We've got a university robotics group that wants a small indoor research robot: a wheeled base with a light arm that picks drink cans off the floor, tips out the dregs and carries them away. Their students will write all the software and keep changing the electronics, so one person has to be able to pull and replace the electronics of one function in about five minutes, without taking the frame or the arm apart. We'd build two a year.

The cans are the usual 66 mm across and 122 mm high, standing on the floor, and a full one with some margin is 400 g. The base should stay within 400 mm wide and 500 mm long so it gets between the desks, and the whole thing under 17 kg so one person can lift it into a car. It should drive at 0.25 m/s or better and cope with the 1:12 ramps between their rooms. No tether: 24 V on board, 60 W on average, and 1.2 hours on a charge. It must not tip over with a full can held straight out.

There will be people around it all day. If it runs into a leg or a table it has to notice and stop before anything hard bears on them. Whoever walks behind it needs to read its state and be able to stop it. When the power goes, for whatever reason, the arm must not drop and the can must stay in the hand. It's dry, clean, indoor use on hard floors.

**Design reasoning**

**What the can and the floor ask for**

A standing can is best taken at mid-height, about 65 mm above the floor, with the hand level. The worst arm load is a 400 g can held straight out. The worst base loads are that same pose, a 1:12 ramp and a collision at full speed. I set the top speed at 0.3 m/s, forward and backward.

**Two driven wheels, and no turntable under the arm**

Two 120 mm wheels on a 326 mm track let the base turn on the spot, so it can aim the arm. The alternative is a yaw joint under the shoulder, which adds a motor and a large bearing high up at the front. Aiming with the wheels is good enough: 1° of gearhead play moves a tyre 1 mm, and with both wheels that is up to 4.6 mm at a can 717 mm ahead of the axle. The jaws open to over 140 mm for a 66 mm can.

Each wheel has a 0.9 N·m gearmotor, so the pair pushes with 2 × 0.9 / 0.06 = 30 N. The ramp needs 14.4 × 9.81 / 12 = 12 N. The axle runs in two 6000 bearings, which keep the robot's weight off the gearhead.

**Standing firm without lifting the tyres**

The base stands on its tyres and a rigidly mounted front castor that touches 165 mm ahead of the axle. With the arm level, the can, hand, forearm and link (0.4, 0.3, 0.4 and 0.35 kg, the last three estimated) pull forward about that point with 0.67 kg·m. The two batteries, 3.7 kg placed 55 mm behind the axle, hold back with 0.81 kg·m on their own.

A rigidly mounted rear castor would lift the tyres at the foot of a ramp, where the floor rises 178 / 12 = 15 mm relative to the base. The rear castor therefore sits on a rocker that rises 18 mm. Its spring is caged at 46 N and a nut sets the wheel just on the floor, so on a level floor it takes no weight off the tyres, yet yields only at about 38 N.

**An arm with its heavy motors on the frame**

The upper link is 360 mm, the forearm 180 mm, and the can sits 142 mm beyond the wrist. With the upper link 45° down and the forearm 13° down, the level hand meets the can at 65 mm height, well ahead of the bumper.

A motor at the elbow would be simplest, but its 420 g at 360 mm adds 1.5 N·m at the shoulder. Instead the elbow motor lies on the shoulder axis and drives a 15 mm toothed belt inside the link. Because that motor is fixed to the frame, the forearm's moment bypasses the shoulder gears.

- Elbow: 0.4 × 322 + 0.3 × 250 + 0.4 × 90 = 240 kg·mm, or 2.4 N·m, against 3.3 rated. The belt sets that rating.
- Shoulder: 1.1 kg at 360 mm plus the link is 4.5 N·m, against 12 rated. The 1.45 N·m gearmotor drives through 92/18 and 70/40, a ratio of 8.9.
- Wrist: about 0.75 N·m, against 1.15 rated.
- Roll: 0.22 N·m rated. The can's middle lies 4 mm off the axis, which asks only 0.4 × 9.81 × 0.004 = 0.02 N·m.

Both shoulder gear pairs have a 55 mm centre distance, so the motor can sit on the shoulder axis. The pinions and the arm gear are C45 steel; the 92-tooth gear is brass. The wrist and roll axes turn through mitre gears, and the wrist's pinion has its own two bearings.

**Holding on when the power goes**

The shoulder and elbow motors have power-off brakes of 0.04 N·m. The shoulder's holds 0.04 × 79 × 8.9 = 28 N·m against 4.5. At the elbow that is 0.04 × 246 = 9.8 N·m, four times the load. With only a resistor across its motor the wrist could sag under its 0.75 N·m, so it has a brake too, of 0.008 N·m. That is 0.008 × 370 = 3.0 N·m, again four times the load. The brake makes the wrist motor 14 mm longer and leaves 7 mm to the stay behind it. Its 25 g or so sit 40 mm from the elbow and add 0.01 N·m there and 0.1 N·m at the shoulder. The roll, grip and wheel motors are braked electrically through a resistor. That only slows the wheels, so after a stop on a ramp the robot can creep away. They need power-off brakes too.

The gripper has one worm between two brass sectors, so it should hold without current. The worm's lead angle is 4.6°, so friction must exceed 0.08. Each jaw presses with 7.5 N on two rubber facets at 45°. That gives four contacts of 5.3 N, and a 3.9 N can needs a friction of only 0.19.

**Feeling a collision**

A rigid skirt with a force sensor would stop the robot only after the blow. I use a foam-faced bumper with 25 mm of travel on four bronze leaves. Two tongues hold two switches closed, so a push or a broken wire opens the circuit. The tongues' windows run round fixed stops, so the blow never reaches the switches.

The switches should open within 1.5 mm, which leaves 23.5 mm. Stopping in that needs 0.3² / (2 × 0.0235) = 1.9 m/s², or 28 N with a can aboard. The wheels' rated 30 N would do it in 21.6 mm and leave 6 ms to react, so the stop has to draw on their short-time peak of 67 N: every 10 ms of delay costs 3 mm. The students can reprogram the card that reads the switches and limits the speed, so both tasks need a fixed circuit outside their software.

**Electronics that students can pull out**

One large board would be cheaper to wire, but one fault or one new idea would take the whole robot down. Here three function cards and four driver cards stand upright in guides on a backplane and slide out to the rear. Two 2 mm aluminium rack sides carry them, and also tie the four channel posts to the beam that bears the arm.

Five cards sit behind a bar with two screws. The other two sit behind the panel with the main switch and stop button, which has four. The display on the top crossbar faces backward.

**Making two a year**

No part justifies tooling. Most flat and folded parts are laser-cut 5052 sheet. Blocks are milled and plates cut from 6061, posts are sawn from 6063 channel, and shafts are turned from 303 stainless. Gears are hobbed. Where I can, one part serves left and right: axle blocks, posts, rack sides and forearm plates. Motors, castors, bearings, belt, pulleys, mitre gears, switches and display are bought.

**Cables, assembly and service**

The arm's wires run along both sides of the upper link, with loops at elbow and wrist and ties on either side of each pitch joint. The 24 V and 5 V supply plugs have different pole counts, so they can't be swapped.

Wheel drives, castors and bumper go onto the base plate first, then the batteries, side frames, cards and deck. The arm is built on the bench, stacked along the shoulder shaft, and its beam is fixed with four screws from outside the rack. The top rails, cover, handles and display follow. The belt is tensioned with two screws without disturbing the link.

**Check against the brief**

- Can from the floor, 400 g: met by calculation on every arm axis as drawn. The wrist has 1.15 − 0.75 = 0.4 N·m to spare for the soft edges, whose weight is still open.
- Tipping out the dregs: to be tested. The roll axis stops at 90°, with the can lying level; to empty it further, the hand has to be pitched down past vertical instead.
- Size: met. 345 mm wide over the wheel screws, about 450 mm long including the rear wiring. With the rear bumper it comes to about 486 mm, to be measured because loose wires set that length.
- Mass under 17 kg: met by estimate, 14 kg before the changes still to be drawn; to be weighed with them.
- Speed: met. The motors' 160 rpm gives 1.0 m/s, held to 0.3 against the 0.25 asked.
- 1:12 ramps: thrust and castor rise met by calculation, grip to be tested. At the foot of a ramp the rear castor presses with about 45 N, which takes 45 × 343 / 165 = 94 N off the tyres, so the arm has to be drawn in there.
- Tipping: met standing still; braking with the arm out is to be tested.
- 1.2 hours at 60 W: 72 Wh from a nominal 120 Wh; to be tested, since lead batteries give less at this current.
- Stopping on contact: partly missed. The bumper covers the front and front flanks between 59 and 79 mm height. It doesn't cover the rear, or an arm held out ahead of it. Reversing is held to 0.3 m/s as well, so the rear needs a second bumper of the same kind, clear of the rear castor as it swivels and rises. The robot is then about 450 + 25 + 3 + 8 = 486 mm long, still under 500. The arm, and the front and rear above the bumpers, need soft switched edges that leave the cards their way out. On the fingertips they have to reach ahead of a held can and still pass round a standing one; their thickness and the speed they allow have to be worked out, and they add load at the wrist. Down a 1:12 ramp the stop takes 28 + 12 = 40 N, which the wheels give only at their short-time peak. Tyre grip and reaction time are to be tested.
- State and stop from behind: open. Screen and button face backward, but the button sits 316 mm above the floor, so whoever walks behind has to stoop. It needs a higher or hand-held stop, and the screen has to be read from standing height in a test.
- Power loss: shoulder, elbow and wrist met by calculation. The worm's hold is to be tested.
- Dry, clean indoor use: suits the open boards and gears. Whether dregs stay off them is to be tested with the tipping.
- Card change in five minutes: to be tested. The two cards behind the switch panel are the slow ones, and both bar and panel have cables tied to them.

Two more weak spots are mine. The shoulder gears run open and can pinch a finger. They need a fixed cover, and the arm's swing past it has to be checked. And with the forearm folded back over the base and a can in the hand, hard wheel torque can push the rear castor up a few millimetres. The torque has to be limited in that pose, and the reversing speed with it, so that the robot still stops within the rear bumper's travel. Both values are still to be worked out.

The rear bumper, the soft edges, the gear cover, the wheel brakes, the fixed stop circuit and the higher or hand-held stop aren't drawn yet, and release waits for all six, since people could be hurt.

design.py (build123d, millimetres) builds the pieces and their assembly, and ends with product, the parts list, where each made piece names the folder of its shop programs. Its other words: bodies: what moves as one, the first standing still; joins: how the copies of a body hold; joints: a tree, each at 0 in the pose drawn; stops: copies that meet at the end of a range; couples: gears, screws, belts and cables; followers: pushed along until they touch; rolls: how it runs on the floor; springs: their two ends; order: each copy with the way it comes from, and how far; show: about six seconds of the product at work; along: threaded on before the wire is fixed; yearly: how many are made in a year; spec: the ratings, loads, sizes and flows of such a product; drives: what moves each axis; tools: tool points with their payload; harnesses: wires and cables with their ends, holds and runs, cut to length. Part 1 of 4:

FILE: design.py
"""Yamabico research robot: a two-wheeled card-rack base with a light four-axis arm and a can gripper."""
import math
from contextlib import contextmanager

from build123d import *


# ---------------------------------------------------------------- axes (x forward, y left, origin under the wheel axle)
WHEEL_D, TYRE_T, WHEEL_W, WHEEL_Y = 120, 4, 12, 157
AXLE_Z = WHEEL_D / 2
SHOULDER_X, SHOULDER_Z = 145, 360
UPPER_L, FORE_L = 360, 180
SHOULDER_UP, ELBOW_DOWN, WRIST_DOWN, FINGER_OPEN = 18, 66, 18, 4.5
SHOULDER_RISE, SHOULDER_DIP, ELBOW_SWING, WRIST_SWING, ROLL_SWING = 85, 60, 110, 105, 90  # the ranges
OVERRUN = 3  # each arm joint meets a hard stop about so far beyond both ends of its range
FINGER_SHUT, FINGER_HOLD, FINGER_WIDE = -21.3, -11, 20

# ---------------------------------------------------------------- standards
PITCH = {2: 0.4, 3: 0.5, 4: 0.7, 5: 0.8, 6: 1, 10: 1.5}  # ISO metric coarse; screws without a lock nut are set with threadlocker
CLEAR = {2: 2.4, 3: 3.4, 4: 4.5, 5: 5.5, 6: 6.6, 10: 11}  # ISO 273 medium
CAP_HEAD = {2: (3.8, 1.5), 3: (5.5, 2.5), 4: (7, 3)}  # ISO 4762: head, key
BUTTON_HEAD = {3: (5.7, 1.65, 2), 4: (7.6, 2.2, 2.5), 5: (9.5, 2.75, 3), 6: (10.5, 3.3, 4)}  # ISO 7380: head, height, key
LOCK_NUT = {3: (5.5, 2.4, 4), 4: (7, 3.2, 5), 6: (10, 5.2, 7)}  # ISO 10511: flats, height of the hexagon and over all
KEY_DEPTHS = {2: (1.2, 1), 3: (1.8, 1.4)}  # DIN 6885: the groove in the shaft and in the hub
# Flanged ball bearings: bore, outside, width, flange, its thickness, inner ring, grams
BEARINGS = {"F6000": (10, 26, 8, 28, 2, 15, 20), "F6800": (10, 19, 5, 21, 1, 13, 6), "F688": (8, 16, 5, 18, 1.1, 10.6, 4), "F686": (6, 13, 5, 15, 1.1, 8.2, 3)}
# Outer rings and the dowel are pressed into M7 seats. Hubs and inner rings slide onto f6 shafts; a ring that no screw clamps is set with removable retaining compound
SEAT_FIT, SHAFT_FIT = 0.01, 0.02
SEATS = {size: sizes[1] - SEAT_FIT for size, sizes in BEARINGS.items()}
LEAD_IN, SUNK = 0.4, 0.12
BOARD_T, BOARD_HOLE, MOUNT_H = 1.6, 3.2, 3.5
BACKLASH = 0.08  # of each gear, in modules

# ---------------------------------------------------------------- gearmotors
# gearhead, motor and encoder (diameter, length); pilot (diameter, height); shaft (diameter, length); face screws (thread, circle, angles)
GEARMOTORS = {
    32: dict(head=(32, 36), can=(29, 43), encoder=(30, 9), pilot=(20, 2), shaft=(6, 18), screws=(3, 26, (45, 135, 225, 315))),
    22: dict(head=(22, 36), can=(22, 32), encoder=(22, 10), pilot=(14, 2), shaft=(6, 14), screws=(2, 19, (30, 150, 210, 330))),
    16: dict(head=(16, 26), can=(16, 26), encoder=(16, 14), pilot=(7, 1), shaft=(3, 12), screws=(2, 13, (0, 180))),
}
SHAFT_FLAT, MOTOR_SOCKET_H, BRAKE_L, BRAKED = 0.5, 5, 14, ("Shoulder", "Elbow", "Wrist")
# The three gearheads that bear the arm's weight come with a keyed shaft: its diameter, the key's width and length,
# the length of the hub's keyway, and the thread and place of the set screw that bears on the key
KEYED = {
    "Shoulder": dict(d=6, key=(2, 12), way=15, screw=(4, 11)),
    "Elbow": dict(d=8, key=(3, 12), way=11, screw=(4, 4.5)),
    "Wrist": dict(d=6, key=(2, 8), way=9, screw=(3, 5)),
}
MOTOR_KEY_FROM, CHIP_ROOM = 4.5, 0.5  # from the gearhead's face; a blind keyway ends in a hole that is so much wider
MOTOR_PLATE_T, MOTOR_PLATE_R, SLEEVE_L, SLEEVE_R, SLEEVE_ANGLES = 3, 18, 18, 21, (-90, 0, 90)
COUPLING_D, COUPLING_L, COUPLING_DEPTH, COUPLING_SCREWS = 14, 15, 14.5, (3.5, 9.5)  # the bored head of a driven shaft

# ---------------------------------------------------------------- chassis
BASE_Z, BASE_T, BASE_HALF = 80, 4, 130
BASE_TAIL = [(-88, 25), (-118, 25), (-118, 35), (-165, 35), (-165, 57), (-140, 62), (-127, 102), (-75, 102)]  # forked round the rocker
BASE_TOP = BASE_Z + BASE_T
BASE_WINDOWS = [(55, 45, 60, 60), (55, -45, 60, 60), (-53, 60, 60, 44), (-53, -60, 60, 44)]
BLOCK_Y, BLOCK_T, BLOCK_HALF, BLOCK_SCREW_X, BLOCK_SCREW_Y = 126, 26, 26, 20, (6, 20)  # axle block
WHEEL_HOLES, WHEEL_HOLE_D, WHEEL_HOLE_R, WHEEL_RECESS, WHEEL_RIM_D, WHEEL_HUB_D = 6, 24, 33, 5, 100, 26
AXLE_LIP = BEARINGS["F6000"][4]
AXLE_PLAY = 0.3  # the outer bearing is pressed in until it meets the spacer, and its flange stays so far off the block
AXLE_SPAN = BLOCK_T + AXLE_PLAY
WHEEL_BOSS = WHEEL_Y - BLOCK_Y - AXLE_SPAN - AXLE_LIP
WHEEL_STEPS = [(15, WHEEL_BOSS), (WHEEL_D - 2 * TYRE_T, WHEEL_W)]
AXLE_STEPS = [(COUPLING_D, COUPLING_L), (10 - SHAFT_FIT, AXLE_SPAN + 2 * AXLE_LIP + WHEEL_BOSS + WHEEL_W - 0.5)]
AXLE_SPACER_STEPS = [(15, AXLE_SPAN + 2 * AXLE_LIP - 2 * BEARINGS["F6000"][2])]
AXLE_END = (4, 10)  # thread and depth
KEY_W, KEY_L, KEY_AT, KEY_SEAT, KEY_WAY = 3, 10, COUPLING_L + BLOCK_T + 2 * AXLE_LIP + 7, 1.8, 6.4  # DIN 6885 A 3 x 3
# The rear castor has a top plate. The front one has a stem, whose small head stands at the very nose and leaves the bumper its travel
CASTOR_X, CASTOR_W, CASTOR_TRAIL, CASTOR_HUB = (-155, 187), (20, 18), (23, 22), (25, 22)  # rear and front
CASTOR_D, CASTOR_H, CASTOR_PLATE, CASTOR_HOLES, CASTOR_HEAD, CASTOR_STEM = 50, 70, 60, 48, 36, (10, 15)
CASTOR_PAD_T, CASTOR_PAD_TAIL, CASTOR_PAD_SCREWS = BASE_Z - CASTOR_H, 37, [(x, y) for x in (0, -30) for y in (12, -12)]
# The base stands on its tyres and the front castor. The rear castor's rocker is caged under a spring of 46 N, and a nut sets its wheel just on the floor.
# So it takes no weight off the tyres, and gives way only to 38 N: that holds the base level against the wheels' rated torque with the arm raised.
# At a sill or the foot of a ramp it rises 18, and it meets rubber at both ends
ROCKER_X, ROCKER_W, ROCKER_T, ROCKER_BAR, ROCKER_SCREW_Y, ROCKER_SWING = -60, 40, 4, 10, 8, (0, 9)
ROCKER_Z, ROCKER_TOP = CASTOR_H - ROCKER_BAR / 2, CASTOR_H + ROCKER_T
LUG, LUG_Y, LUG_SCREW_X = (20, 9.5, 20), 25, 6
CASTOR_SPRING, CASTOR_SPRING_X = dict(wire=1.6, outer=22, active_coils=7, free_length=76, fitted_length=35), -150
ROCKER_STUD, SPRING_GUIDE_FLATS, REBOUND_PAD, REBOUND_SQUEEZE = (4, 60), 16, (16, 7.5, 10), 1.5
BUFFER, BUFFER_STUD, BUFFER_Y = (20, 16.8, 20), (6, 18), 23.5  # diameters at root and tip, height; thread and length
BRIDGE_HALF, BRIDGE_W, BRIDGE_X, BRIDGE_SCREW_Y, BRIDGE_SLOT = 36, 36, CASTOR_SPRING_X + 3.5, 48, (13, 5.5)
BATTERY, BATTERY_X, BATTERY_Y, BATTERY_TABS = (101, 90, 70), -55, 51, (30, 55)  # 12 V 5 Ah block on its side, 4.8 tabs
TRAY_T, BATTERY_PLAY, STRAP_T, STRAP_W, STRAP_SCREW_X, STRAP_OUT = 3, 1.5, 2, 24, 63, 10
PAD_FREE, PAD_T = 10, 7  # the strap squeezes its foam by 30 %

# ---------------------------------------------------------------- bumper and deck
BUMPER_X, BUMPER_R, BUMPER_Z, BUMPER_H, BUMPER_T, BUMPER_BEND, RUBBER_T = 80, 153, 69, 20, 3, 8, 8
FACET, FACETS, NOSE_R, RUBBER_END_R = 25, 7, 118, 8
SPRING_ANGLES, SPRING_ROOT, SPRING_T, SPRING_H, SPRING_SCREW = (25, 75), 104, 0.3, 16, 12
SPRING_ASIDE, SPRING_FOLDS, SPRING_FOLD, SPRING_FREE = 10, 4, 22, 3
SPRING_POST, SPRING_POST_H = 12, 17
# The leaves hold two tongues against their stops and the switches closed. A push from any side opens a switch within 1.5;
# the wheels' card holds the speed to 0.3 m/s both ways, from which the tyres stop the robot in 15, or in 19 with a can held out
BUMPER_TRAVEL, BUMPER_SPREAD, BUMPER_STOP_AT, BUMPER_STOP_END = 25, 45, (142, 93), (5, 8)
TONGUE_ANGLE, TONGUE_Z, TONGUE_T, TONGUE_H, TONGUE_EDGES, TONGUE_ROOT, TONGUE_SCREWS, LIP_W = 50, 58, 2, 20, (-23, 22), 99, (-9, 15), 14
BUMPER_STOP_STEPS = [(10, BASE_Z - TONGUE_Z)]
SWITCH_AT, SWITCH_SET = (122, 66), 2  # each switch is set along its slots
LEVER_AT, LEVER_L, LEVER_FREE, LEVER_HELD, LIP_OFF = (-8.6, 7.6), 16, 12.5, 3, 8.6
SWITCH_CASE, SWITCH_HOLES, SWITCH_FOOT, SWITCH_TAGS, SWITCH_TAG_L = (19.8, 10.2, 6.4), 9.5, 2.9, (-8, 0.8, 8), 6.4  # subminiature lever switch
MARKER_ANGLE, MARKER_ASIDE, MARKER_STEPS = -75, 10, [(8, RUBBER_T), (26, 6)]
DECK_Z, DECK_T = 124, 3
DECK_OUTLINE = [(92, 112), (160, 112), (198, 73), (215, 37)]  # it stays behind the bumper at full travel
DECK_POSTS = [(112, 88), (112, -88), (150, 42), (150, -42)]
GROMMETS, GROMMET_HOLE = [(151, 81), (151, -81)], 12
SONAR_BOARD, SONAR_X, SONAR_HOLES, SONAR_LIFT, SONAR_HEADS = (48, 210), 119, (38, 120), 15, (-95, -75, 75, 95)
BUMPER_BOARD, BUMPER_BOARD_X, BUMPER_BOARD_HOLES, BOARD_LIFT = (56, 120), 176, (46, 110), 8

# ---------------------------------------------------------------- side frames and card rack
RACK_HALF, SIDE_T, FRAME_TOP = 128, 2, 375
RACK_REAR, RACK_FRONT, RACK_BOTTOM = -160, 90, 165
POST_X, POST_W, POST_LEG, POST_T = 48, 25, 20, 2
POST_Y = RACK_HALF + SIDE_T + POST_W / 2
POST_HOLE_D, POST_HOLE_Z, POST_SCREW_Z, POST_SCREW_IN = 14, range(165, 350, 25), (185, 272, 355), 10
TIE_H, TIE_SCREW_X = 12, 34
TIE_Z = (BASE_TOP + TIE_H / 2, 134, FRAME_TOP - TIE_H / 2)
SIDE_HOLES = [(-105, 298, 60), (-105, 222, 60), (0, 318, 60), (0, 222, 60), (60, 296, 36), (60, 236, 36)]
RAIL_W, RAIL_H, RAIL_END_SCREW = 20, 10, 5
RAIL_LOW, RAIL_HIGH, RAIL_REAR_X, RAIL_MID_X, RAIL_FRONT_X = 180, 340, -150, -100, 58.5
RAILS = [(x, z) for x in (RAIL_REAR_X, RAIL_FRONT_X) for z in (RAIL_LOW, RAIL_HIGH)] + [(RAIL_MID_X, RAIL_HIGH)]
SLOT_PITCH, SLOT_COUNT = 20.32, 12  # 4 HP, IEC 60297
SLOT_Y = [(k - (SLOT_COUNT - 1) / 2) * SLOT_PITCH for k in range(SLOT_COUNT)]
DRIVER_SLOTS, FUNCTION_SLOTS = (0, 1, 2, 3), (6, 8, 11)
RAIL_FACE_Y, RAIL_TOP_Y = [k * SLOT_PITCH for k in (-5, -2, 2, 5)], [k * SLOT_PITCH for k in (-4, 0, 4)]
GUIDE_L, GUIDE_H, GUIDE_FLOOR, PEG_D, PEG_FIT = 220, 4, 2, 3.2, 0.12
CARD = (216, 145.6)
CARD_Z = RAIL_LOW + RAIL_H / 2 + GUIDE_FLOOR + CARD[1] / 2
PLUG_RISE = 4.2  # middle of the DIN 41612 B/2 plug above the card
BACKPLANE, BACKPLANE_Z = (250, 196), 272
BACKPLANE_X = RAIL_FRONT_X + RAIL_W / 2
PANEL_Y, PANEL_W, PANEL_T, STOP_Z, MAIN_SWITCH_Z, PANEL_GROMMET = 80, 92, 3, 316, 268, (99, 288)
RELAY_BOARD, RELAY_Z, RELAY_HOLES = (88, 62), 221, (78, 52)
FUSE_HOLDER, FUSE_EAR = (28, 14, 26), (12, 2)
CONVERTER_BOARD, CONVERTER, CONVERTER_Y = (72, 200), (50.8, 50.8, 13), -42
CONVERTER_PINS = [(-9, 8), (-9, 2), (-9, -1), (9, 6), (9, 2), (9, -2)]  # of the 2 x 2 inch case, in tenths of an inch
CAPACITOR, CAPACITOR_AT = (22, 50), (-21, 62)

# ---------------------------------------------------------------- sockets on the boards, from each board's middle
PLUG_PINS, AXIS_SOCKETS, TERMINAL_SOCKET = 6.6, (20, -25), -25
POWER_SOCKET, DECK_SOCKET = (-30, 359), (36, 197)  # y and z on the backplane
RELAY_SOCKETS = {"J1": (-2, -20), "J2": (-30, 2), "J3": (-12, 23), "J4": (28, -12)}
CONVERTER_SOCKETS = {"J1": (13, 74), "J2": (16, 28)}
SOCKET_PEG = (-11.4, 3.4)  # of a shrouded JST VH 6
SONAR_SOCKETS, SONAR_HEAD_X = {"J1": (12, 38), "J2": (12, -36)}, 17
BUMPER_SOCKETS = {"J1": (-20, -30), "J2": (-10, 48), "J3": (-10, -48)}

# ---------------------------------------------------------------- top frame
TOP_RAIL_X, TOP_RAIL_W, TOP_RAIL_T, TOP_RAIL_Y = (-55, 112), 30, 6, 140
RISER_H, RISERS = 25, [(-41, 134), (-19, 134), (78, 142), (100, 142)]
HANDLE_T, HANDLE_Z = 3, FRAME_TOP + TOP_RAIL_T + RISER_H
HANDLE_TOP = HANDLE_Z + HANDLE_T
HANDLE_OUTLINE = [(-55, 124), (-8, 124), (6, 149), (58, 149), (72, 132), (110, 132), (110, 150), (86, 166), (-25, 166), (-55, 148)]
COVER_X, COVER_W, COVER_HALF, COVER_T, COVER_LIPS = 90, 48, 135, 1, (14, 9)
COVER_Z = FRAME_TOP + TOP_RAIL_T + SONAR_LIFT
COVER_SCREWS, COVER_HOLE_D, COVER_PITCH, COVER_PLAIN = [(78, 130), (102, 130)], 5.5, 10, 28
CROSSBAR_X, CROSSBAR, CROSSBAR_HALF = -30, (40, 20, 3), 141
CROSSBAR_TOP = HANDLE_TOP + CROSSBAR[1]
DISPLAY, DISPLAY_AT, DISPLAY_TILT, SCREEN, DISPLAY_SCREWS = (44, 108, 72), (-78, 441), 15, (78, 54), [(13, 26), (13, 8)]
BEZEL, DISPLAY_SEAM, VENT, VENT_PITCH, VENT_COUNT = (3, 1.5), (10, 0.8), (3, 22), (7, 28), (3, 3)
BRACKET_T, BRACKET_SCREW_Y = 1.5, 35

# ---------------------------------------------------------------- shoulder
BEAM_T, BEAM_H, BEAM_SCREW = 12, 40, 12
BEAM_Z = FRAME_TOP - BEAM_H / 2
CHEEK_Y, CHEEK_T, CHEEK_R, CHEEK_LOBE_R = 38, 6, 26, 19
MOTOR_TEETH, BIG_TEETH, COUNTER_TEETH, ARM_TEETH = 18, 92, 40, 70  # module 1
COUNTER_R, COUNTER_ANGLE = (MOTOR_TEETH + BIG_TEETH) / 2, 255
COUNTER_AT = (COUNTER_R * math.cos(math.radians(COUNTER_ANGLE)), COUNTER_R * math.sin(math.radians(COUNTER_ANGLE)))
MOTOR_PINION_STEPS, MOTOR_PINION_GAP = [(MOTOR_TEETH + 2, 7), (15, 8)], 1
BIG_GEAR_STEPS = [(14, 1.5), (BIG_TEETH + 2, 5), (18, 8)]
COUNTER_PINION_STEPS = [(14, 1), (COUNTER_TEETH + 2, 8), (18, 8)]
ARM_GEAR_STEPS, ARM_GEAR_SCREWS = [(ARM_TEETH + 2, 8)], [(18, 8), (18, -8), (27, 0)]
ARM_GEAR_BORE = BEARINGS["F6800"][3] + 0.02
STOP_PIN, STOP_PIN_AT, STOP_GROOVE = (6, 14), (26, 195), (6.5, 5)  # a dowel in the right cheek runs in a groove of the arm gear
HUB_PIN = 4  # a cross pin from its hub's end
CHEEK_OUT, CHEEK_RING = CHEEK_Y + CHEEK_T, CHEEK_Y - BEARINGS["F6000"][4]
DRIVE_SHAFT_STEPS = [(18, COUPLING_L - 1), (COUPLING_D, 1), (10 - SHAFT_FIT, 2 * CHEEK_OUT)]
DRIVE_SOCKET = (KEYED["Elbow"]["d"], 12.5)
COUNTERSHAFT_STEPS = [(10 - SHAFT_FIT, CHEEK_OUT - CHEEK_RING), (13, 2 * CHEEK_RING - sum(h for d, h in COUNTER_PINION_STEPS)),
                      (10 - SHAFT_FIT, CHEEK_OUT - CHEEK_RING + sum(h for d, h in COUNTER_PINION_STEPS + BIG_GEAR_STEPS))]
SHAFT_SPACER_STEPS, SHAFT_SPACER_BORE = [(13, 8.4)], 10.1  # the arm has 0.1 of end play each way
SHOULDER_SWITCH = (21, 125)  # radius and angle
MAGNET, MAGNET_HOLE, ROOT_MAGNET = (6, 3), 6.1, (13, 12)  # each closes a reed switch near one end of its axis

# ---------------------------------------------------------------- upper link
LINK_HALF, LINK_T, LINK_TOP, LINK_BOTTOM, LINK_FROM, LINK_TO = 20, 1.5, 16.5, -10, 85, UPPER_L - 12
LINK_IN, BELT_ROOM = LINK_HALF - LINK_T, 14.5
LINK_HOLE_D, LINK_HOLE_PITCH, LINK_HOLE_ROW, LINK_HOLE_COUNT = 7, 18, 9, 13
ROOT_HALF, ROOT_R, ROOT_TOP, ROOT_TAPER, ROOT_END, TONGUE_TOP = 26.5, 16, 17.5, 38, 138, 13
ROOT_SCREWS, ROOT_PINS, ROOT_PIN = [(93, 7), (110, 1.5), (131, -4)], [(93, -4), (131, 7)], (4, 6)  # the pins bear the arm's moment and the belt's pull
ELBOW_SCREWS, ELBOW_STAY_X, ELBOW_CHEEK_R, ELBOW_CHEEK_L = [(-66, 7), (-66, -4)], -42, 13, 74
ELBOW_EAR, ELBOW_EAR_X = 16.2, (-11.5, -5)  # the forearm's stay lands on these ears
BELT_PITCH, BELT_W, BELT_BACK, BELT_LAND, BELT_TOOTH, PULLEY_TEETH = 5, 15, 1.1, 0.6, 2, 16  # HTD 5M
PULLEY_L, PULLEY_HUB, PULLEY_FLANGE = 28, (17, 8), (28, 1.5)
PULLEY_R = PULLEY_TEETH * BELT_PITCH / (2 * math.pi)
PULLEY_PIN, PULLEY_PIN_Y = (3, 16), (PULLEY_L - PULLEY_HUB[1]) / 2
# Each end of the belt lies with six teeth in a clamp. Two screws draw the clamps' ears together until the belt has 200 N; then the plate is screwed tight
BELT_CLAMP, BELT_CLAMP_X, BELT_CLAMP_RIB, BELT_CLAMP_TEETH, BELT_CLAMP_SCREW = (37, 27, 6), 205, (2, 2.2), 6, (22, 10.6)
BELT_EAR, BELT_EAR_GAP, DRAW_SCREW_Z = (6, 5.8, 17.5), 3, 14.5  # the gap can be set from shut to twice as wide
BELT_PLATE_L = 2 * (BELT_CLAMP[0] + BELT_EAR_GAP)
BELT_CHANNEL = (BELT_W + 0.4, BELT_CLAMP_RIB[1] + BELT_LAND + BELT_BACK - 0.25)  # it squeezes the belt's back by 15 %
ELBOW_SWITCH = (UPPER_L - 18, -14)

# ---------------------------------------------------------------- forearm
FORE_IN, FORE_T, FORE_R = 21, 3, (16, 11.5)
FORE_OUT = FORE_IN + FORE_T
FORE_HOLES, FORE_STAY_X = [(36, 9), (53, 14), (86, 14), (104, 14), (142, 12)], 22
ELBOW_BORE, ELBOW_FLANGE_R = 10.5, 8.5
ELBOW_BUSH_STEPS = [(ELBOW_BORE - SHAFT_FIT, 4.3)]  # it and a like step of the shaft stop 0.1 short of the bearings
ELBOW_SHAFT_STEPS = [(24, 3), *ELBOW_BUSH_STEPS, (8 - SHAFT_FIT, 2 * FORE_OUT - ELBOW_BUSH_STEPS[0][1])]
FORE_MAGNET = (24.5, 10)
MOTOR_BLOCK_X, MOTOR_BLOCK_T, MOTOR_BLOCK_H, MOTOR_BLOCK_SCREW = FORE_L - 55, 6, 25, 6.5
PINION_BLOCK_X, PINION_BLOCK_T, WRIST_SWITCH = FORE_L - 34.6, 20, (14.5, -10)  # its front edges are the wrist's stops
PINION_SHAFT_STEPS, PINION_SOCKET = [(13, 15), (8, 1), (6 - SHAFT_FIT, 29)], (KEYED["Wrist"]["d"], 11.5)
END_PLAY = 0.2  # the wrist's three bearing stacks lie between milled faces and have this much until the retaining compound sets
PINION_SHAFT_X = PINION_BLOCK_X - BEARINGS["F686"][4] - END_PLAY - sum(h for d, h in PINION_SHAFT_STEPS[:2])
MITRE_MODULE, MITRE_TEETH, MITRE_BACK, MITRE_FACE, MITRE_PIN, MITRE_SCREW = 0.8, 20, 13, 3.5, 10.5, 11
MITRE_HUB = {3: 4, 6: 6}  # the hub's radius for each bore
WRIST_SHAFT_STEPS = [(6 - SHAFT_FIT, 2 * FORE_OUT + 2)]
STAY_D, STAY_END, ELBOW_SHAFT_END = 8, (3, 8), (4, 8)  # threads and their depths

# ---------------------------------------------------------------- wrist and hand (x from the wrist axis)
ROLL_MOTOR_X, SHIM_T = 21, 0.5
YOKE_HALF, YOKE_IN, YOKE_R, YOKE_WALL = FORE_IN - BEARINGS["F686"][4] - SHIM_T - END_PLAY / 2, 13.5, 10, (35.6, 44.4 - END_PLAY)
YOKE_MAGNET, PALM_MAGNET, ROLL_SWITCH = (ROLL_MOTOR_X, 5.5), (52.5, 11), (41.5, 5.5)
ROLL_STOP_PIN, ROLL_STOPS = 18, (10.5, -2.6)  # the roll gear's long cross pin swings between two pins in the yoke
ROLL_SHAFT_X, ROLL_SHAFT_STEPS = 27, [(6 - SHAFT_FIT, 28), (2.96, 11)]  # the worm's rear end turns on its spigot
PALM_BACK, PALM_WALL = (46, 56), (82, 85)
PALM_BOTTOM, PALM_FLOOR, PALM_TOP, PALM_WALL_HALVES, PALM_EAR_R, PALM_PIN_X = -11, -7, 7, (6, 13), 7.5, 51
GRIP_MOTOR, GRIP_SHAFT, GRIP_SCREW_Y = (26, 22), (3, 14), 10
WORM_BUSH = (3, 6, 4, 9, 1.5)  # bore, outside, length, flange, its thickness
WORM_MODULE, WORM_D, WORM_L, WORM_HUB, SECTOR_TEETH = 0.8, 10, 18, (8, 6.3), 40
WORM_LEAD_ANGLE = math.degrees(math.atan(WORM_MODULE / WORM_D))
PIVOT_X, PIVOT_Y, PIVOT_D, PIVOT_L = 65.5, (WORM_D + WORM_MODULE * SECTOR_TEETH) / 2, 5, 10
SECTOR_STEPS, SECTOR_FLAT, SECTOR_SCREW = [(10, 4), (WORM_MODULE * (SECTOR_TEETH + 2), 5.9)], 9, 7
SECTOR_MID = SECTOR_STEPS[0][1] + SECTOR_STEPS[1][1] / 2
FINGER_T, FINGER_H, FINGER_TAIL, FINGER_SHANK, JAW_H = 3, 13, 12, 46, 28
JAW_FACETS = [(22, 45), (28.6, 0), (22, -45)]  # length and slope while it holds a can, which the two steep ones draw to the middle
FINGER_PAD = (17, JAW_H, 3)

# ================================================================ features
X, Y, Z = Vector(1, 0, 0), Vector(0, 1, 0), Vector(0, 0, 1)
ABOVE, BELOW = (Align.CENTER, Align.CENTER, Align.MIN), (Align.CENTER, Align.CENTER, Align.MAX)
SIDES = (1, -1)


def at(point, axis=Z, x=None):
    """A place whose z points along axis."""
    return Location(Plane(point, x_dir=x, z_dir=axis))


def across(y, way=-1, turn=0, x=0, z=0):
    """A place whose z points across the robot and whose x is raised by turn."""
    return at((x, y, z), Y * way, (math.cos(math.radians(turn)), 0, math.sin(math.radians(turn))))


def polar(r, angle):
    return r * math.cos(math.radians(angle)), r * math.sin(math.radians(angle))


def corners(length, width):
    return [(a * length / 2, b * width / 2) for a in SIDES for b in SIDES]


def both_sides(half):
    """An outline from its left half."""
    return [(x, -y) for x, y in half] + half[::-1]


def length_of(steps):
    return sum(h for d, h in steps)


def cut_circles(points, d):
    with Locations(*points):
        Circle(d / 2, mode=Mode.SUBTRACT)


def drilled(places, d, depth):
    with Locations(*places):
        Cylinder(d / 2, depth, align=BELOW, mode=Mode.SUBTRACT)


def blind(places, d, depth):
    """A hole that ends in the drill's point."""
    drilled(places, d, depth)
    with Locations(*[place * Pos(0, 0, -depth) * Rot(180, 0, 0) for place in places]):
        Cone(d / 2, 0, 0.3 * d, align=ABOVE, mode=Mode.SUBTRACT)


def tapped(places, d, depth):
    drilled(places, d, depth)
    blind(places, d - PITCH[d], depth + 2 * PITCH[d])


def lead_in(places, d):
    with Locations(*places):
        Cone(d / 2, d / 2 + LEAD_IN, LEAD_IN, align=BELOW, mode=Mode.SUBTRACT)


def seat(places, d, depth):
    drilled(places, d, depth)
    lead_in(places, d)


def cross_hole(z, d, through, along=X):
    drilled([at(along * (through / 2 + 1) + Z * z, along)], d, through + 2)


def turned_outline(steps):
    """Radius and height along steps of (diameter, length), both ends chamfered."""
    points, z = [], 0
    for d, h in steps:
        points += [(d / 2, z), (d / 2, z + h)]
        z += h
    first, last = points[0][0], points[-1][0]
    return [(first - LEAD_IN, 0), (first, LEAD_IN), *points[1:-1], (last, z - LEAD_IN), (last - LEAD_IN, z)]


def turned(steps, bore=0):
    """The half section of a turned piece."""
    top, r, c = length_of(steps), bore / 2, LEAD_IN
    inside = [(r + c, top), (r, top - c), (r, c), (r + c, 0)] if bore else [(0, top), (0, 0)]
    with BuildSketch(Plane.XZ) as section:
        Polygon(*turned_outline(steps), *inside, align=None)
    return section.sketch


def bent(points, t, radius, plane=Plane.XY):
    """The section of a strip that lies left of a line through points, with that inner bend radius."""
    line = [Vector(p) for p in points]
    ways = [(b - a).normalized() for a, b in zip(line, line[1:])]
    pairs = list(zip(ways[:1] + ways, ways + ways[-1:]))
    other = [p + Z.cross(a + b) * (t / (1 + a.dot(b))) for p, (a, b) in zip(line, pairs)]
    with BuildSketch(plane) as section:
        Polygon(*[(p.X, p.Y) for p in line + other[::-1]], align=None)
        for p, q, (a, b) in list(zip(line, other, pairs))[1:-1]:
            for corner, r in zip((q, p) if a.cross(b).Z > 0 else (p, q), (radius, radius + t)):
                fillet(section.vertices().sort_by_distance(corner)[0], r)
    return section.sketch


def lobe(a, ra, b, rb):
    """Two circles and the web between their tangents."""
    a, b = Vector(a), Vector(b)
    way = (b - a).normalized()
    lean = (ra - rb) / (b - a).length
    left, right = [way * lean + Z.cross(way) * (s * math.sqrt(1 - lean ** 2)) for s in SIDES]
    with BuildSketch() as shape:
        with BuildLine():
            ThreePointArc(a + left * ra, a - way * ra, a + right * ra)
            Line(a + right * ra, b + right * rb)
            ThreePointArc(b + right * rb, b + way * rb, b + left * rb)
            Line(b + left * rb, a + left * ra)
        make_face()
    return shape.sketch


def half_tooth(module, teeth, r):
    """Half the angle that a 20 degree involute tooth spans at radius r."""
    involute = lambda a: math.tan(a) - a
    base = module * teeth / 2 * math.cos(math.radians(20))
    return math.degrees((math.pi / 2 - BACKLASH) / teeth + involute(math.radians(20)) - involute(math.acos(min(base / r, 1))))


def toothed(module, teeth, z=0, turn=0):
    """A gear's outline at height z, with a tooth at the angle turn."""
    radii = [module * (teeth / 2 + h) for h in (-1.25, 0, 1.02)]
    with BuildSketch(Plane.XY.offset(z)) as outline:
        edges = []
        for k in range(teeth):
            up, down, after = [[polar(r, turn + 360 * n / teeth + s * half_tooth(module, teeth, r)) for r in radii] for n, s in ((k, -1), (k, 1), (k + 1, -1))]
            edges += [Edge.make_three_point_arc(*up), Edge.make_line(up[2], down[2]), Edge.make_three_point_arc(*down[::-1]), Edge.make_line(down[0], after[0])]
        add(Face(Wire(edges)))
    return outline.sketch


def face_screws(size):
    thread, circle, angles = GEARMOTORS[size]["screws"]
    return [polar(circle / 2, a) for a in angles]


def sleeves(turn=0):
    return [polar(SLEEVE_R, turn + a) for a in SLEEVE_ANGLES]


def facet(angle, z=0):
    """A frame whose x points at one facet of the bumper."""
    return Pos(BUMPER_X, 0, z) * Rot(0, 0, angle)


def spot(place, x=0, y=0, z=0):
    return (place * Pos(x, y, z)).position


def facet_corners(apothem):
    return [tuple(spot(facet(FACET * (FACETS / 2 - k)), apothem / math.cos(math.radians(FACET / 2))))[:2] for k in range(FACETS + 1)]


SPRING_FRAMES = [facet(s * a, BUMPER_Z) * Rot(90 - 90 * s, 0, 0) * Pos(0, SPRING_ASIDE) for s in SIDES for a in SPRING_ANGLES]
SPRING_POSTS = [facet(s * a) * Pos(SPRING_ROOT - SPRING_POST / 2, s * (SPRING_ASIDE + SPRING_SCREW)) for s in SIDES for a in SPRING_ANGLES]
SWITCH_FRAMES = [at((SWITCH_AT[0], s * SWITCH_AT[1], BASE_Z - SWITCH_CASE[2] * (s > 0)), Z * s, Y * s) for s in SIDES]
SWITCH_SCREWS = [(SWITCH_AT[0], s * SWITCH_AT[1] + a * SWITCH_HOLES / 2) for s in SIDES for a in SIDES]
BUMPER_STOPS = [(BUMPER_STOP_AT[0], s * BUMPER_STOP_AT[1]) for s in SIDES]
LUG_SCREWS = [(ROCKER_X + a, b) for a, b in corners(2 * LUG_SCREW_X, 2 * LUG_Y)]
BRIDGE_SCREWS = [(BRIDGE_X, s * BRIDGE_SCREW_Y) for s in SIDES]
BLOCK_SCREWS = [(x, s * MOTOR_BLOCK_SCREW) for x in (MOTOR_BLOCK_X + MOTOR_BLOCK_T / 2, PINION_BLOCK_X + PINION_BLOCK_T / 2) for s in SIDES]
DISPLAY_FRAME = Pos(DISPLAY_AT[0], 0, DISPLAY_AT[1]) * Rot(0, DISPLAY_TILT, 0)
JAW_CORNERS = [sum((Vector(polar(length, slope - FINGER_HOLD)) for length, slope in JAW_FACETS[:k]), Vector(FINGER_SHANK, SECTOR_FLAT)) for k in range(len(JAW_FACETS) + 1)]


# ================================================================ chassis
def make_base_plate():
    ear = POST_Y + POST_W / 2
    half = BASE_TAIL + [(-POST_X - 4, ear), (POST_X + 4, ear), (POST_X + 14, BASE_HALF)]
    with BuildPart() as plate:
        with BuildSketch() as outline:
            Polygon(*both_sides(half + facet_corners(NOSE_R)[:(FACETS + 1) // 2]), align=None)
            fillet(outline.vertices(), 4)
            for x, y, length, width in BASE_WINDOWS:
                with Locations((x, y)):
                    RectangleRounded(length, width, 10, mode=Mode.SUBTRACT)
            cut_circles(GROMMETS, GROMMET_HOLE)
            cut_circles([(CASTOR_X[1], 0)], CLEAR[CASTOR_STEM[0]])
            cut_circles([(CASTOR_X[1] + x, y) for x, y in CASTOR_PAD_SCREWS], CLEAR[4])
            cut_circles(BUMPER_STOPS, CLEAR[BUMPER_STOP_END[0]])
            cut_circles(corners(2 * TIE_SCREW_X, 2 * POST_Y) + DECK_POSTS + [tuple(spot(p)) for p in SPRING_POSTS], CLEAR[4])
            cut_circles([(BATTERY_X + a, b) for a, b in corners(2 * STRAP_SCREW_X, 2 * (BATTERY_Y + STRAP_OUT))] + BRIDGE_SCREWS, 4)
            with Locations(*SWITCH_SCREWS):
                SlotOverall(3 + SWITCH_SET, 3, mode=Mode.SUBTRACT)
        extrude(amount=BASE_T)
        with Locations(*[(a, b, BASE_T) for y in BLOCK_SCREW_Y for a, b in corners(2 * BLOCK_SCREW_X, 2 * (BLOCK_Y + y))], *[(x, y, BASE_T) for x, y in LUG_SCREWS]):
            CounterSinkHole(CLEAR[4] / 2, 4.6, counter_sink_angle=90)  # ISO 10642 M4, under the side frames and the batteries
    return plate.part


def axle_block_outline():
    with BuildSketch() as outline:
        with Locations((0, BASE_Z - AXLE_Z)):
            Rectangle(2 * BLOCK_HALF, BASE_Z - AXLE_Z + BLOCK_HALF, align=(Align.CENTER, Align.MAX))
        fillet(outline.vertices().group_by(Axis.Y)[0], 20)
    return outline.sketch


def make_axle_block():
    with BuildPart() as block:
        extrude(axle_block_outline(), BLOCK_T)
        seat([at((0, 0, BLOCK_T)), at((0, 0, 0), -Z)], SEATS["F6000"], BLOCK_T)
        for z, way in ((BLOCK_T, Z), (0, -Z)):  # either face takes the motor, so left and right are one piece
            tapped([at((x, y, z), way) for x, y in sleeves(-90)], 3, 7)
        tapped([at((s * BLOCK_SCREW_X, BASE_Z - AXLE_Z, z), Y) for s in SIDES for z in BLOCK_SCREW_Y], 4, 10)
    return block.part


def shaft_socket(d, depth):
    """The bore for a gearhead's shaft."""
    blind([at((0, 0, 0), -Z)], d - 0.2, depth + 1)
    seat([at((0, 0, 0), -Z)], d, depth)


def keyway_section(axis):
    """A hub's keyway: its width, and how far it reaches from the axis."""
    width = KEYED[axis]["key"][0]
    return width, KEYED[axis]["d"] / 2 + KEY_DEPTHS[width][1]


def key_top(axis):
    width = KEYED[axis]["key"][0]
    return KEYED[axis]["d"] / 2 - KEY_DEPTHS[width][0] + width


def keyway(axis, hub, through=False):
    """The groove for a gearhead's key, with a set screw over it."""
    (width, reach), length, (screw, z) = keyway_section(axis), KEYED[axis]["way"], KEYED[axis]["screw"]
    Box(reach, width, length, align=(Align.MIN, Align.CENTER, Align.MIN), mode=Mode.SUBTRACT)
    drilled([at((hub / 2, 0, z), X)], screw, hub / 2)
    if not through:
        drilled([at((hub / 2, 0, length), X)], width + CHIP_ROOM, hub / 2)


def key_seat():
    with BuildSketch(Plane((AXLE_STEPS[1][0] / 2 - KEY_SEAT, 0, KEY_AT), x_dir=Z, z_dir=X)) as slot:
        SlotOverall(KEY_L, KEY_W)
    return slot.sketch


def make_axle():
    with BuildPart() as axle:
        revolve(turned(AXLE_STEPS), Axis.Z)
        shaft_socket(6, COUPLING_DEPTH)
        drilled([at((COUPLING_D / 2, 0, z), X) for z in COUPLING_SCREWS], 4, COUPLING_D / 2)
        tapped([at((0, 0, length_of(AXLE_STEPS)))], *AXLE_END)
        extrude(key_seat(), KEY_W, mode=Mode.SUBTRACT)
    return axle.part


def make_wheel():
    top = length_of(WHEEL_STEPS)
    with BuildPart() as wheel:
        revolve(turned(WHEEL_STEPS, 10), Axis.Z)
        with BuildSketch(Plane.XY.offset(top)):
            Circle(WHEEL_RIM_D / 2)
            Circle(WHEEL_HUB_D / 2, mode=Mode.SUBTRACT)
        extrude(amount=-WHEEL_RECESS, mode=Mode.SUBTRACT)
        with PolarLocations(WHEEL_HOLE_R, WHEEL_HOLES):
            Hole(WHEEL_HOLE_D / 2)
        Box(KEY_WAY, KEY_W, top, align=(Align.MIN, Align.CENTER, Align.MIN), mode=Mode.SUBTRACT)
    return wheel.part


def make_axle_spacer():
    """It lies between the inner rings, so that the wheel's screw doesn't draw up through the balls."""
    with BuildPart() as spacer:
        revolve(turned(AXLE_SPACER_STEPS, SHAFT_SPACER_BORE), Axis.Z)
    return spacer.part


def make_ring(outside, bore, height):
    with BuildPart() as ring:
        Cylinder(outside / 2, height, align=ABOVE)
        Hole(bore / 2)
    return ring.part


def make_tyre():
    return make_ring(WHEEL_D, WHEEL_D - 2 * TYRE_T, WHEEL_W - 2)


def make_motor_plate():
    with BuildPart() as plate:
        with BuildSketch():
            for point in sleeves():
                add(lobe((0, 0), MOTOR_PLATE_R, point, 5))
            cut_circles([(0, 0)], GEARMOTORS[32]["pilot"][0])
            cut_circles(sleeves() + face_screws(32), CLEAR[3])
        extrude(amount=MOTOR_PLATE_T)
    return plate.part


def make_castor_pad():
    """The front castor's stem is screwed into it at the origin."""
    with BuildPart() as pad:
        with BuildSketch() as outline:
            Circle(CASTOR_HEAD / 2)
            Rectangle(CASTOR_PAD_TAIL, CASTOR_HEAD, align=(Align.MAX, Align.CENTER))
            fillet(outline.vertices().group_by(Axis.X)[0], 6)
            cut_circles([(0, 0)], CASTOR_STEM[0])
            cut_circles(CASTOR_PAD_SCREWS, 4)
        extrude(amount=CASTOR_PAD_T)
    return pad.part


def make_castor_rocker():
    """The castor's swivel is the origin."""
    half, hinge_x = CASTOR_PLATE / 2 + 2, ROCKER_X - CASTOR_X[0]
    with BuildPart() as rocker:
        with BuildSketch() as outline:
            Polygon(*both_sides([(-half, half), (half, half), (half, ROCKER_W / 2 - 1), (hinge_x + ROCKER_BAR / 2, ROCKER_W / 2 - 1)]), align=None)
            fillet(outline.vertices(), 4)
            cut_circles(corners(CASTOR_HOLES, CASTOR_HOLES), CLEAR[6])
            cut_circles([(hinge_x, s * ROCKER_SCREW_Y) for s in SIDES], CLEAR[3])
            cut_circles([(CASTOR_SPRING_X - CASTOR_X[0], 0)], ROCKER_STUD[0])
        extrude(amount=ROCKER_T)
    return rocker.part


def make_rocker_bar():
    with BuildPart() as bar:
        Box(ROCKER_BAR, ROCKER_W, ROCKER_BAR)
        tapped([at((0, s * ROCKER_W / 2, 0), Y * s) for s in SIDES], 4, 6)
        drilled([at((0, s * ROCKER_SCREW_Y, ROCKER_BAR / 2)) for s in SIDES], 3, ROCKER_BAR)
    return bar.part


def make_rocker_lug():
    with BuildPart() as lug:
        Box(*LUG, align=BELOW)
        seat([at((0, LUG[1] / 2, ROCKER_Z - BASE_Z), Y)], PIVOT_D, LUG[1])
        tapped([at((s * LUG_SCREW_X, 0, 0)) for s in SIDES], 4, 9)
    return lug.part


def make_castor_spring():
    return make_ring(CASTOR_SPRING["outer"], CASTOR_SPRING["outer"] - 2 * CASTOR_SPRING["wire"], CASTOR_SPRING["fitted_length"])


def make_spring_guide():
    """It locks the stud in the rocker and centres the spring."""
    with BuildPart() as guide:
        with BuildSketch() as outline:
            RegularPolygon(SPRING_GUIDE_FLATS / 2, 6, major_radius=False)
            fillet(outline.vertices(), 2)
            cut_circles([(0, 0)], ROCKER_STUD[0])
        extrude(amount=ROCKER_T)
    return guide.part


def make_rebound_pad():
    return make_ring(*REBOUND_PAD)


def hat(half, height, screw, width=STRAP_W):
    """A strap that stands on two feet."""
    foot = screw + 7
    extrude(bent([(-foot, 0), (-half, 0), (-half, height), (half, height), (half, 0), (foot, 0)], STRAP_T, STRAP_T, Plane.XZ), width / 2, both=True)
    drilled([at((s * screw, 0, STRAP_T)) for s in SIDES], CLEAR[4], STRAP_T)


def make_spring_bridge():
    """It spans the base's fork, seats the castor's spring and carries the two buffers."""
    height = ROCKER_TOP + CASTOR_SPRING["fitted_length"] - BASE_TOP
    with BuildPart() as bridge:
        hat(BRIDGE_HALF, height, BRIDGE_SCREW_Y, BRIDGE_W)
        with BuildSketch(Plane.XY.offset(height)):
            SlotOverall(*BRIDGE_SLOT, rotation=90)
            with Locations(*[(s * BUFFER_Y, 0) for s in SIDES]):
                Circle(CLEAR[BUFFER_STUD[0]] / 2)
        extrude(amount=STRAP_T, mode=Mode.SUBTRACT)
    return bridge.part


def make_battery_tray():
    with BuildPart() as tray:
        with BuildSketch():
            RectangleRounded(BATTERY[0] + 10, BATTERY[1] + 10, 4)
            with Locations((0, STRAP_OUT)):
                RectangleRounded(2 * STRAP_SCREW_X + 14, STRAP_W, 4)
            Rectangle(BATTERY[0] + BATTERY_PLAY, BATTERY[1] + BATTERY_PLAY, mode=Mode.SUBTRACT)
            cut_circles([(s * STRAP_SCREW_X, STRAP_OUT) for s in SIDES], CLEAR[4])
        extrude(amount=TRAY_T)
    return tray.part


def make_battery_strap():
    with BuildPart() as strap:
        hat((BATTERY[0] + BATTERY_PLAY) / 2, BATTERY[2] + PAD_T - TRAY_T, STRAP_SCREW_X)
    return strap.part


def make_pad(length, width, thickness):
    with BuildPart() as pad:
        with BuildSketch():
            RectangleRounded(length, width, 3)
        extrude(amount=thickness)
    return pad.part


def make_battery_pad():
    return make_pad(BATTERY[0] - 11, STRAP_W, PAD_FREE)


# ================================================================ bumper and deck
def make_bumper():
    with BuildPart() as bumper:
        extrude(bent(facet_corners(BUMPER_R), BUMPER_T, BUMPER_BEND), BUMPER_H / 2, both=True)
        left = [(a, SPRING_ASIDE - SPRING_SCREW) for a in SPRING_ANGLES] + [(TONGUE_ANGLE, y) for y in TONGUE_SCREWS]
        holes = [(s * a, s * y) for s in SIDES for a, y in left] + [(MARKER_ANGLE, MARKER_ASIDE)]
        drilled([facet(a) * at((BUMPER_R + BUMPER_T, y, 0), X) for a, y in holes], 3, BUMPER_T)
    return bumper.part


def make_bumper_rubber():
    inside = BUMPER_R + BUMPER_T
    with BuildPart() as rubber:
        extrude(bent(facet_corners(inside), RUBBER_T, BUMPER_BEND + BUMPER_T), BUMPER_H / 2, both=True)
        fillet(rubber.edges().filter_by(GeomType.LINE).filter_by(lambda e: abs(e.length - RUBBER_T) < 0.01), RUBBER_END_R)
        drilled([facet(MARKER_ANGLE) * at((inside + RUBBER_T, MARKER_ASIDE, 0), X)], MARKER_STEPS[0][0] + 0.5, RUBBER_T)
    return rubber.part


def make_bumper_spring():
    """Free, each fold stands wider by SPRING_FREE degrees, and the leaf is 5 longer than it sits: it presses with 1 N."""
    root, tip, end = SPRING_ROOT, BUMPER_R - SPRING_T, SPRING_SCREW + 6
    folds = [(root + (k + 0.5) * (tip - root) / SPRING_FOLDS, -SPRING_FOLD * (-1) ** k) for k in range(SPRING_FOLDS)]
    with BuildPart() as spring:
        extrude(bent([(root, end), (root, 0), *folds, (tip, 0), (tip, -end)], SPRING_T, 1), SPRING_H / 2, both=True)
        drilled([at((root + SPRING_T, SPRING_SCREW, 0), X), at((BUMPER_R, -SPRING_SCREW, 0), X)], CLEAR[3], SPRING_T)
    return spring.part

def make_tongue(side):
    """Its window runs round a stop, and its lip holds a switch's lever from behind, so a blow never reaches the switch."""
    frame, t, (near, far) = facet(TONGUE_ANGLE), TONGUE_T, TONGUE_EDGES
    heel, lip_x, lip_y = BUMPER_R - 3 * t, SWITCH_AT[0] - LIP_OFF - t, SWITCH_AT[1] + LEVER_AT[0] + LEVER_L
    with BuildPart() as tongue:
        with BuildSketch():
            Polygon(*[tuple(spot(frame, x, y))[:2] for x, y in ((TONGUE_ROOT, near), (heel, near), (heel, far), (TONGUE_ROOT, far))],
                    *[(lip_x + 4 * t, lip_y + s * LIP_W / 2) for s in SIDES], align=None)
        extrude(amount=t)
        with BuildSketch():
            rim = [Vector(BUMPER_STOP_AT) + Vector(polar(BUMPER_TRAVEL, k * BUMPER_SPREAD)) for k in (-1, 0, 1)]
            with BuildLine():
                ThreePointArc(*rim)
                Polyline(rim[2], BUMPER_STOP_AT, rim[0])
            make_face()
            offset(amount=BUMPER_STOP_STEPS[0][0] / 2)
        extrude(amount=t, mode=Mode.SUBTRACT)
        extrude(bent([(heel, 0), (BUMPER_R, 0), (BUMPER_R, TONGUE_H)], t, t, Plane(frame * across(far))), far - near)
        extrude(bent([(lip_x, TONGUE_H), (lip_x, 0), (lip_x + 4 * t, 0)], t, t, Plane(across(lip_y))), LIP_W / 2, both=True)
        drilled([frame * at((BUMPER_R, y, BUMPER_Z - TONGUE_Z), X) for y in TONGUE_SCREWS], CLEAR[3], t)
        if side < 0:
            mirror(about=Plane.XZ, mode=Mode.REPLACE)
    return tongue.part


def make_left_tongue():
    return make_tongue(1)


def make_right_tongue():
    return make_tongue(-1)


def make_spring_post():
    with BuildPart() as post:
        Box(SPRING_POST, SPRING_POST, SPRING_POST_H, align=BELOW)
        tapped([at((0, 0, 0))], 4, 6)
        cross_hole(BUMPER_Z - BASE_Z, 3, SPRING_POST)
    return post.part


def make_bumper_stop():
    with BuildPart() as stop:
        revolve(turned(BUMPER_STOP_STEPS), Axis.Z)
        tapped([at((0, 0, length_of(BUMPER_STOP_STEPS))), at((0, 0, 0), -Z)], *BUMPER_STOP_END)
    return stop.part


def make_bumper_button():
    with BuildPart() as button:
        revolve(turned(MARKER_STEPS, CLEAR[3]), Axis.Z)
    return button.part


def make_deck():
    with BuildPart() as deck:
        with BuildSketch() as outline:
            Polygon(*both_sides(DECK_OUTLINE), align=None)
            fillet(outline.vertices(), 6)
            cut_circles(DECK_POSTS, CLEAR[4])
            cut_circles(GROMMETS, GROMMET_HOLE)
            cut_circles([(x + a, b) for x, holes in ((SONAR_X, SONAR_HOLES), (BUMPER_BOARD_X, BUMPER_BOARD_HOLES)) for a, b in corners(*holes)], 3)
        extrude(amount=DECK_T)
    return deck.part


# ================================================================ side frames and card rack
def make_post():
    with BuildPart() as post:
        with BuildSketch():
            Rectangle(POST_W, POST_LEG, align=(Align.CENTER, Align.MIN))
            with Locations((0, POST_T)):
                Rectangle(POST_W - 2 * POST_T, POST_LEG, align=(Align.CENTER, Align.MIN), mode=Mode.SUBTRACT)
        extrude(amount=FRAME_TOP - BASE_TOP)
        drilled([at((0, 0, z - BASE_TOP), -Y) for z in POST_HOLE_Z], POST_HOLE_D, POST_T)
        drilled([at((0, 0, z - BASE_TOP), -Y) for z in TIE_Z], CLEAR[4], POST_T)
        drilled([at((s * POST_W / 2, POST_SCREW_IN, z - BASE_TOP), X * s) for s in SIDES for z in POST_SCREW_Z], CLEAR[3], POST_T)
    return post.part


def make_post_tie():
    half = POST_X - POST_T
    with BuildPart() as tie:
        Box(2 * half, POST_W - 2 * POST_T - 1, TIE_H)
        tapped([at((s * half, 0, 0), X * s) for s in SIDES], 4, 6)
        drilled([at((s * TIE_SCREW_X, 0, TIE_H / 2)) for s in SIDES], 4, TIE_H)
    return tie.part


def make_rack_side():
    low, high = RAIL_LOW - RAIL_H / 2, RAIL_HIGH + RAIL_H / 2
    with BuildPart() as side:
        with BuildSketch() as outline:
            Polygon((RACK_REAR, low), (-POST_X, low), (-POST_X, RACK_BOTTOM), (RACK_FRONT, RACK_BOTTOM), (RACK_FRONT, FRAME_TOP),
                    (-POST_X, FRAME_TOP), (-POST_X, high), (RACK_REAR, high), align=None)
            fillet(outline.vertices(), 2)
            for x, z, d in SIDE_HOLES:
                cut_circles([(x, z)], d)
            cut_circles([(x + s * RAIL_END_SCREW, z) for x, z in RAILS for s in SIDES], CLEAR[3])
            cut_circles([(s * (POST_X - POST_SCREW_IN), z) for z in POST_SCREW_Z for s in SIDES], CLEAR[3])
            cut_circles([(RACK_FRONT - BEAM_T / 2, BEAM_Z + s * BEAM_SCREW) for s in SIDES], CLEAR[4])
        extrude(amount=SIDE_T)
    return side.part


def make_rack_rail():
    with BuildPart() as rail:
        Box(RAIL_W, 2 * RACK_HALF, RAIL_H)
        tapped([at((x, y, 0), (0, y, 0)) for x, y in corners(2 * RAIL_END_SCREW, 2 * RACK_HALF)], 3, 8)
        drilled([at((0, SLOT_Y[k], RAIL_H / 2)) for k in DRIVER_SLOTS + FUNCTION_SLOTS], PEG_D, RAIL_H)
        drilled([at((0, y, RAIL_H / 2)) for y in RAIL_TOP_Y], 3, RAIL_H)
        drilled([at((RAIL_W / 2, y, 0), X) for y in RAIL_FACE_Y], 3, RAIL_W)
    return rail.part


def make_retaining_bar():
    with BuildPart() as bar:
        with BuildSketch():
            with Locations((-47, 4)):
                RectangleRounded(150, 18, 2)
            cut_circles([(y, 0) for y in RAIL_FACE_Y[:2]], CLEAR[3])
        extrude(amount=PANEL_T)
    return bar.part


def make_rear_panel():
    with BuildPart() as panel:
        with BuildSketch():
            with Locations((PANEL_Y, (RAIL_LOW + RAIL_HIGH) / 2)):
                RectangleRounded(PANEL_W, RAIL_HIGH - RAIL_LOW + RAIL_H, 2)
            cut_circles([(y, z) for y in RAIL_FACE_Y[2:] for z in (RAIL_LOW, RAIL_HIGH)], CLEAR[3])
            cut_circles([(PANEL_Y, STOP_Z)], 16.2)  # IEC 60947-5-1 hole of 16
            cut_circles([(PANEL_Y, MAIN_SWITCH_Z)], 12.2)
            cut_circles([PANEL_GROMMET], GROMMET_HOLE)
            cut_circles([(PANEL_Y + a, RELAY_Z + b) for a, b in corners(*RELAY_HOLES)], 3)
        extrude(amount=PANEL_T)
    return panel.part


# ================================================================ boards
def make_board(size, holes=(), connector_holes=(), pin_holes=()):
    with BuildPart() as board:
        with BuildSketch():
            Rectangle(*size)
            if holes:
                cut_circles(holes, BOARD_HOLE)
            if connector_holes:
                cut_circles(connector_holes, 2.85)  # DIN 41612
            if pin_holes:
                cut_circles(pin_holes, 1.5)
        extrude(amount=BOARD_T)
    return board.part


BACKPLANE_HOLES = [(y, z - BACKPLANE_Z) for y in RAIL_FACE_Y for z in (RAIL_LOW, RAIL_HIGH)]
PLUG_HOLES = [(CARD[0] / 2 - PLUG_PINS + 3.81, s * 24.13) for s in SIDES]
SOCKET_HOLES = [(BOARD_T / 2 + PLUG_RISE + 0.97 - SLOT_Y[k], CARD_Z - BACKPLANE_Z + s * 25) for k in DRIVER_SLOTS + FUNCTION_SLOTS for s in SIDES]
CONVERTER_HOLES = [(0, y) for y in RAIL_TOP_Y]


def make_function_card():
    return make_board(CARD, (), PLUG_HOLES)


def make_driver_card():
    return make_board(CARD, (), PLUG_HOLES)


def make_backplane():
    return make_board(BACKPLANE, BACKPLANE_HOLES, SOCKET_HOLES, [Vector(-POWER_SOCKET[0], POWER_SOCKET[1] - BACKPLANE_Z) + SOCKET_PEG])


def make_relay_board():
    return make_board(RELAY_BOARD, corners(*RELAY_HOLES))


def make_converter_board():
    pins = [(2.54 * x, CONVERTER_Y + 2.54 * y) for x, y in CONVERTER_PINS]
    return make_board(CONVERTER_BOARD, CONVERTER_HOLES, (), [*pins, Vector(SOCKET_PEG).rotate(Axis.Z, 90) + CONVERTER_SOCKETS["J2"]])


def make_sonar_board():
    return make_board(SONAR_BOARD, corners(*SONAR_HOLES))


def make_bumper_board():
    return make_board(BUMPER_BOARD, corners(*BUMPER_BOARD_HOLES))


# ================================================================ top frame
def make_top_rail():
    with BuildPart() as rail:
        with BuildSketch():
            with Locations((sum(TOP_RAIL_X) / 2, TOP_RAIL_Y)):
                Rectangle(TOP_RAIL_X[1] - TOP_RAIL_X[0], TOP_RAIL_W)
            cut_circles([(s * TIE_SCREW_X, POST_Y) for s in SIDES], CLEAR[4])
            cut_circles(RISERS, 4)
            cut_circles(COVER_SCREWS, 3)
        extrude(amount=TOP_RAIL_T)
    return rail.part


def make_handle():
    with BuildPart() as handle:
        with BuildSketch() as outline:
            Polygon(*HANDLE_OUTLINE, align=None)
            fillet(outline.vertices(), 5)
            cut_circles(RISERS, CLEAR[4])
        extrude(amount=HANDLE_T)
    return handle.part


def make_front_cover():
    half, (rear, front) = COVER_W / 2 - COVER_T, COVER_LIPS
    rows = [(9 * (k - 1.5), COVER_PLAIN + COVER_PITCH / 2 * (k % 2)) for k in range(4)]
    with BuildPart() as cover:
        extrude(bent([(-half, COVER_T - rear), (-half, 0), (half, 0), (half, COVER_T - front)], COVER_T, COVER_T, Plane.XZ), COVER_HALF, both=True)
        with BuildSketch():
            with Locations(*[(x, s * (y + COVER_PITCH * k)) for x, y in rows for k in range(9) for s in SIDES]):
                Circle(COVER_HOLE_D / 2)
            with Locations(*[(x - COVER_X, s * y) for x, y in COVER_SCREWS for s in SIDES]):
                Circle(CLEAR[3] / 2)
        extrude(amount=COVER_T, mode=Mode.SUBTRACT)
        drilled([at((-COVER_W / 2, COVER_PITCH * k, 0.5 - rear / 2), -X) for k in range(-12, 13)], COVER_HOLE_D, COVER_T)
    return cover.part


def make_crossbar():
    width, height, wall = CROSSBAR
    screws = [(x - CROSSBAR_X, s * y) for x, y in RISERS[:2] for s in SIDES]
    with BuildPart() as bar:
        Box(width, 2 * CROSSBAR_HALF, height)
        Box(width - 2 * wall, 2 * CROSSBAR_HALF, height - 2 * wall, mode=Mode.SUBTRACT)
        drilled([at((x, y, -height / 2), -Z) for x, y in screws], CLEAR[4], wall)
        drilled([at((x, y, height / 2)) for x, y in screws], 8, wall)  # the screws' heads pass the upper wall
        drilled([at((x, y, height / 2)) for x, y in corners(width / 2, 2 * BRACKET_SCREW_Y)], 3, wall)
    return bar.part
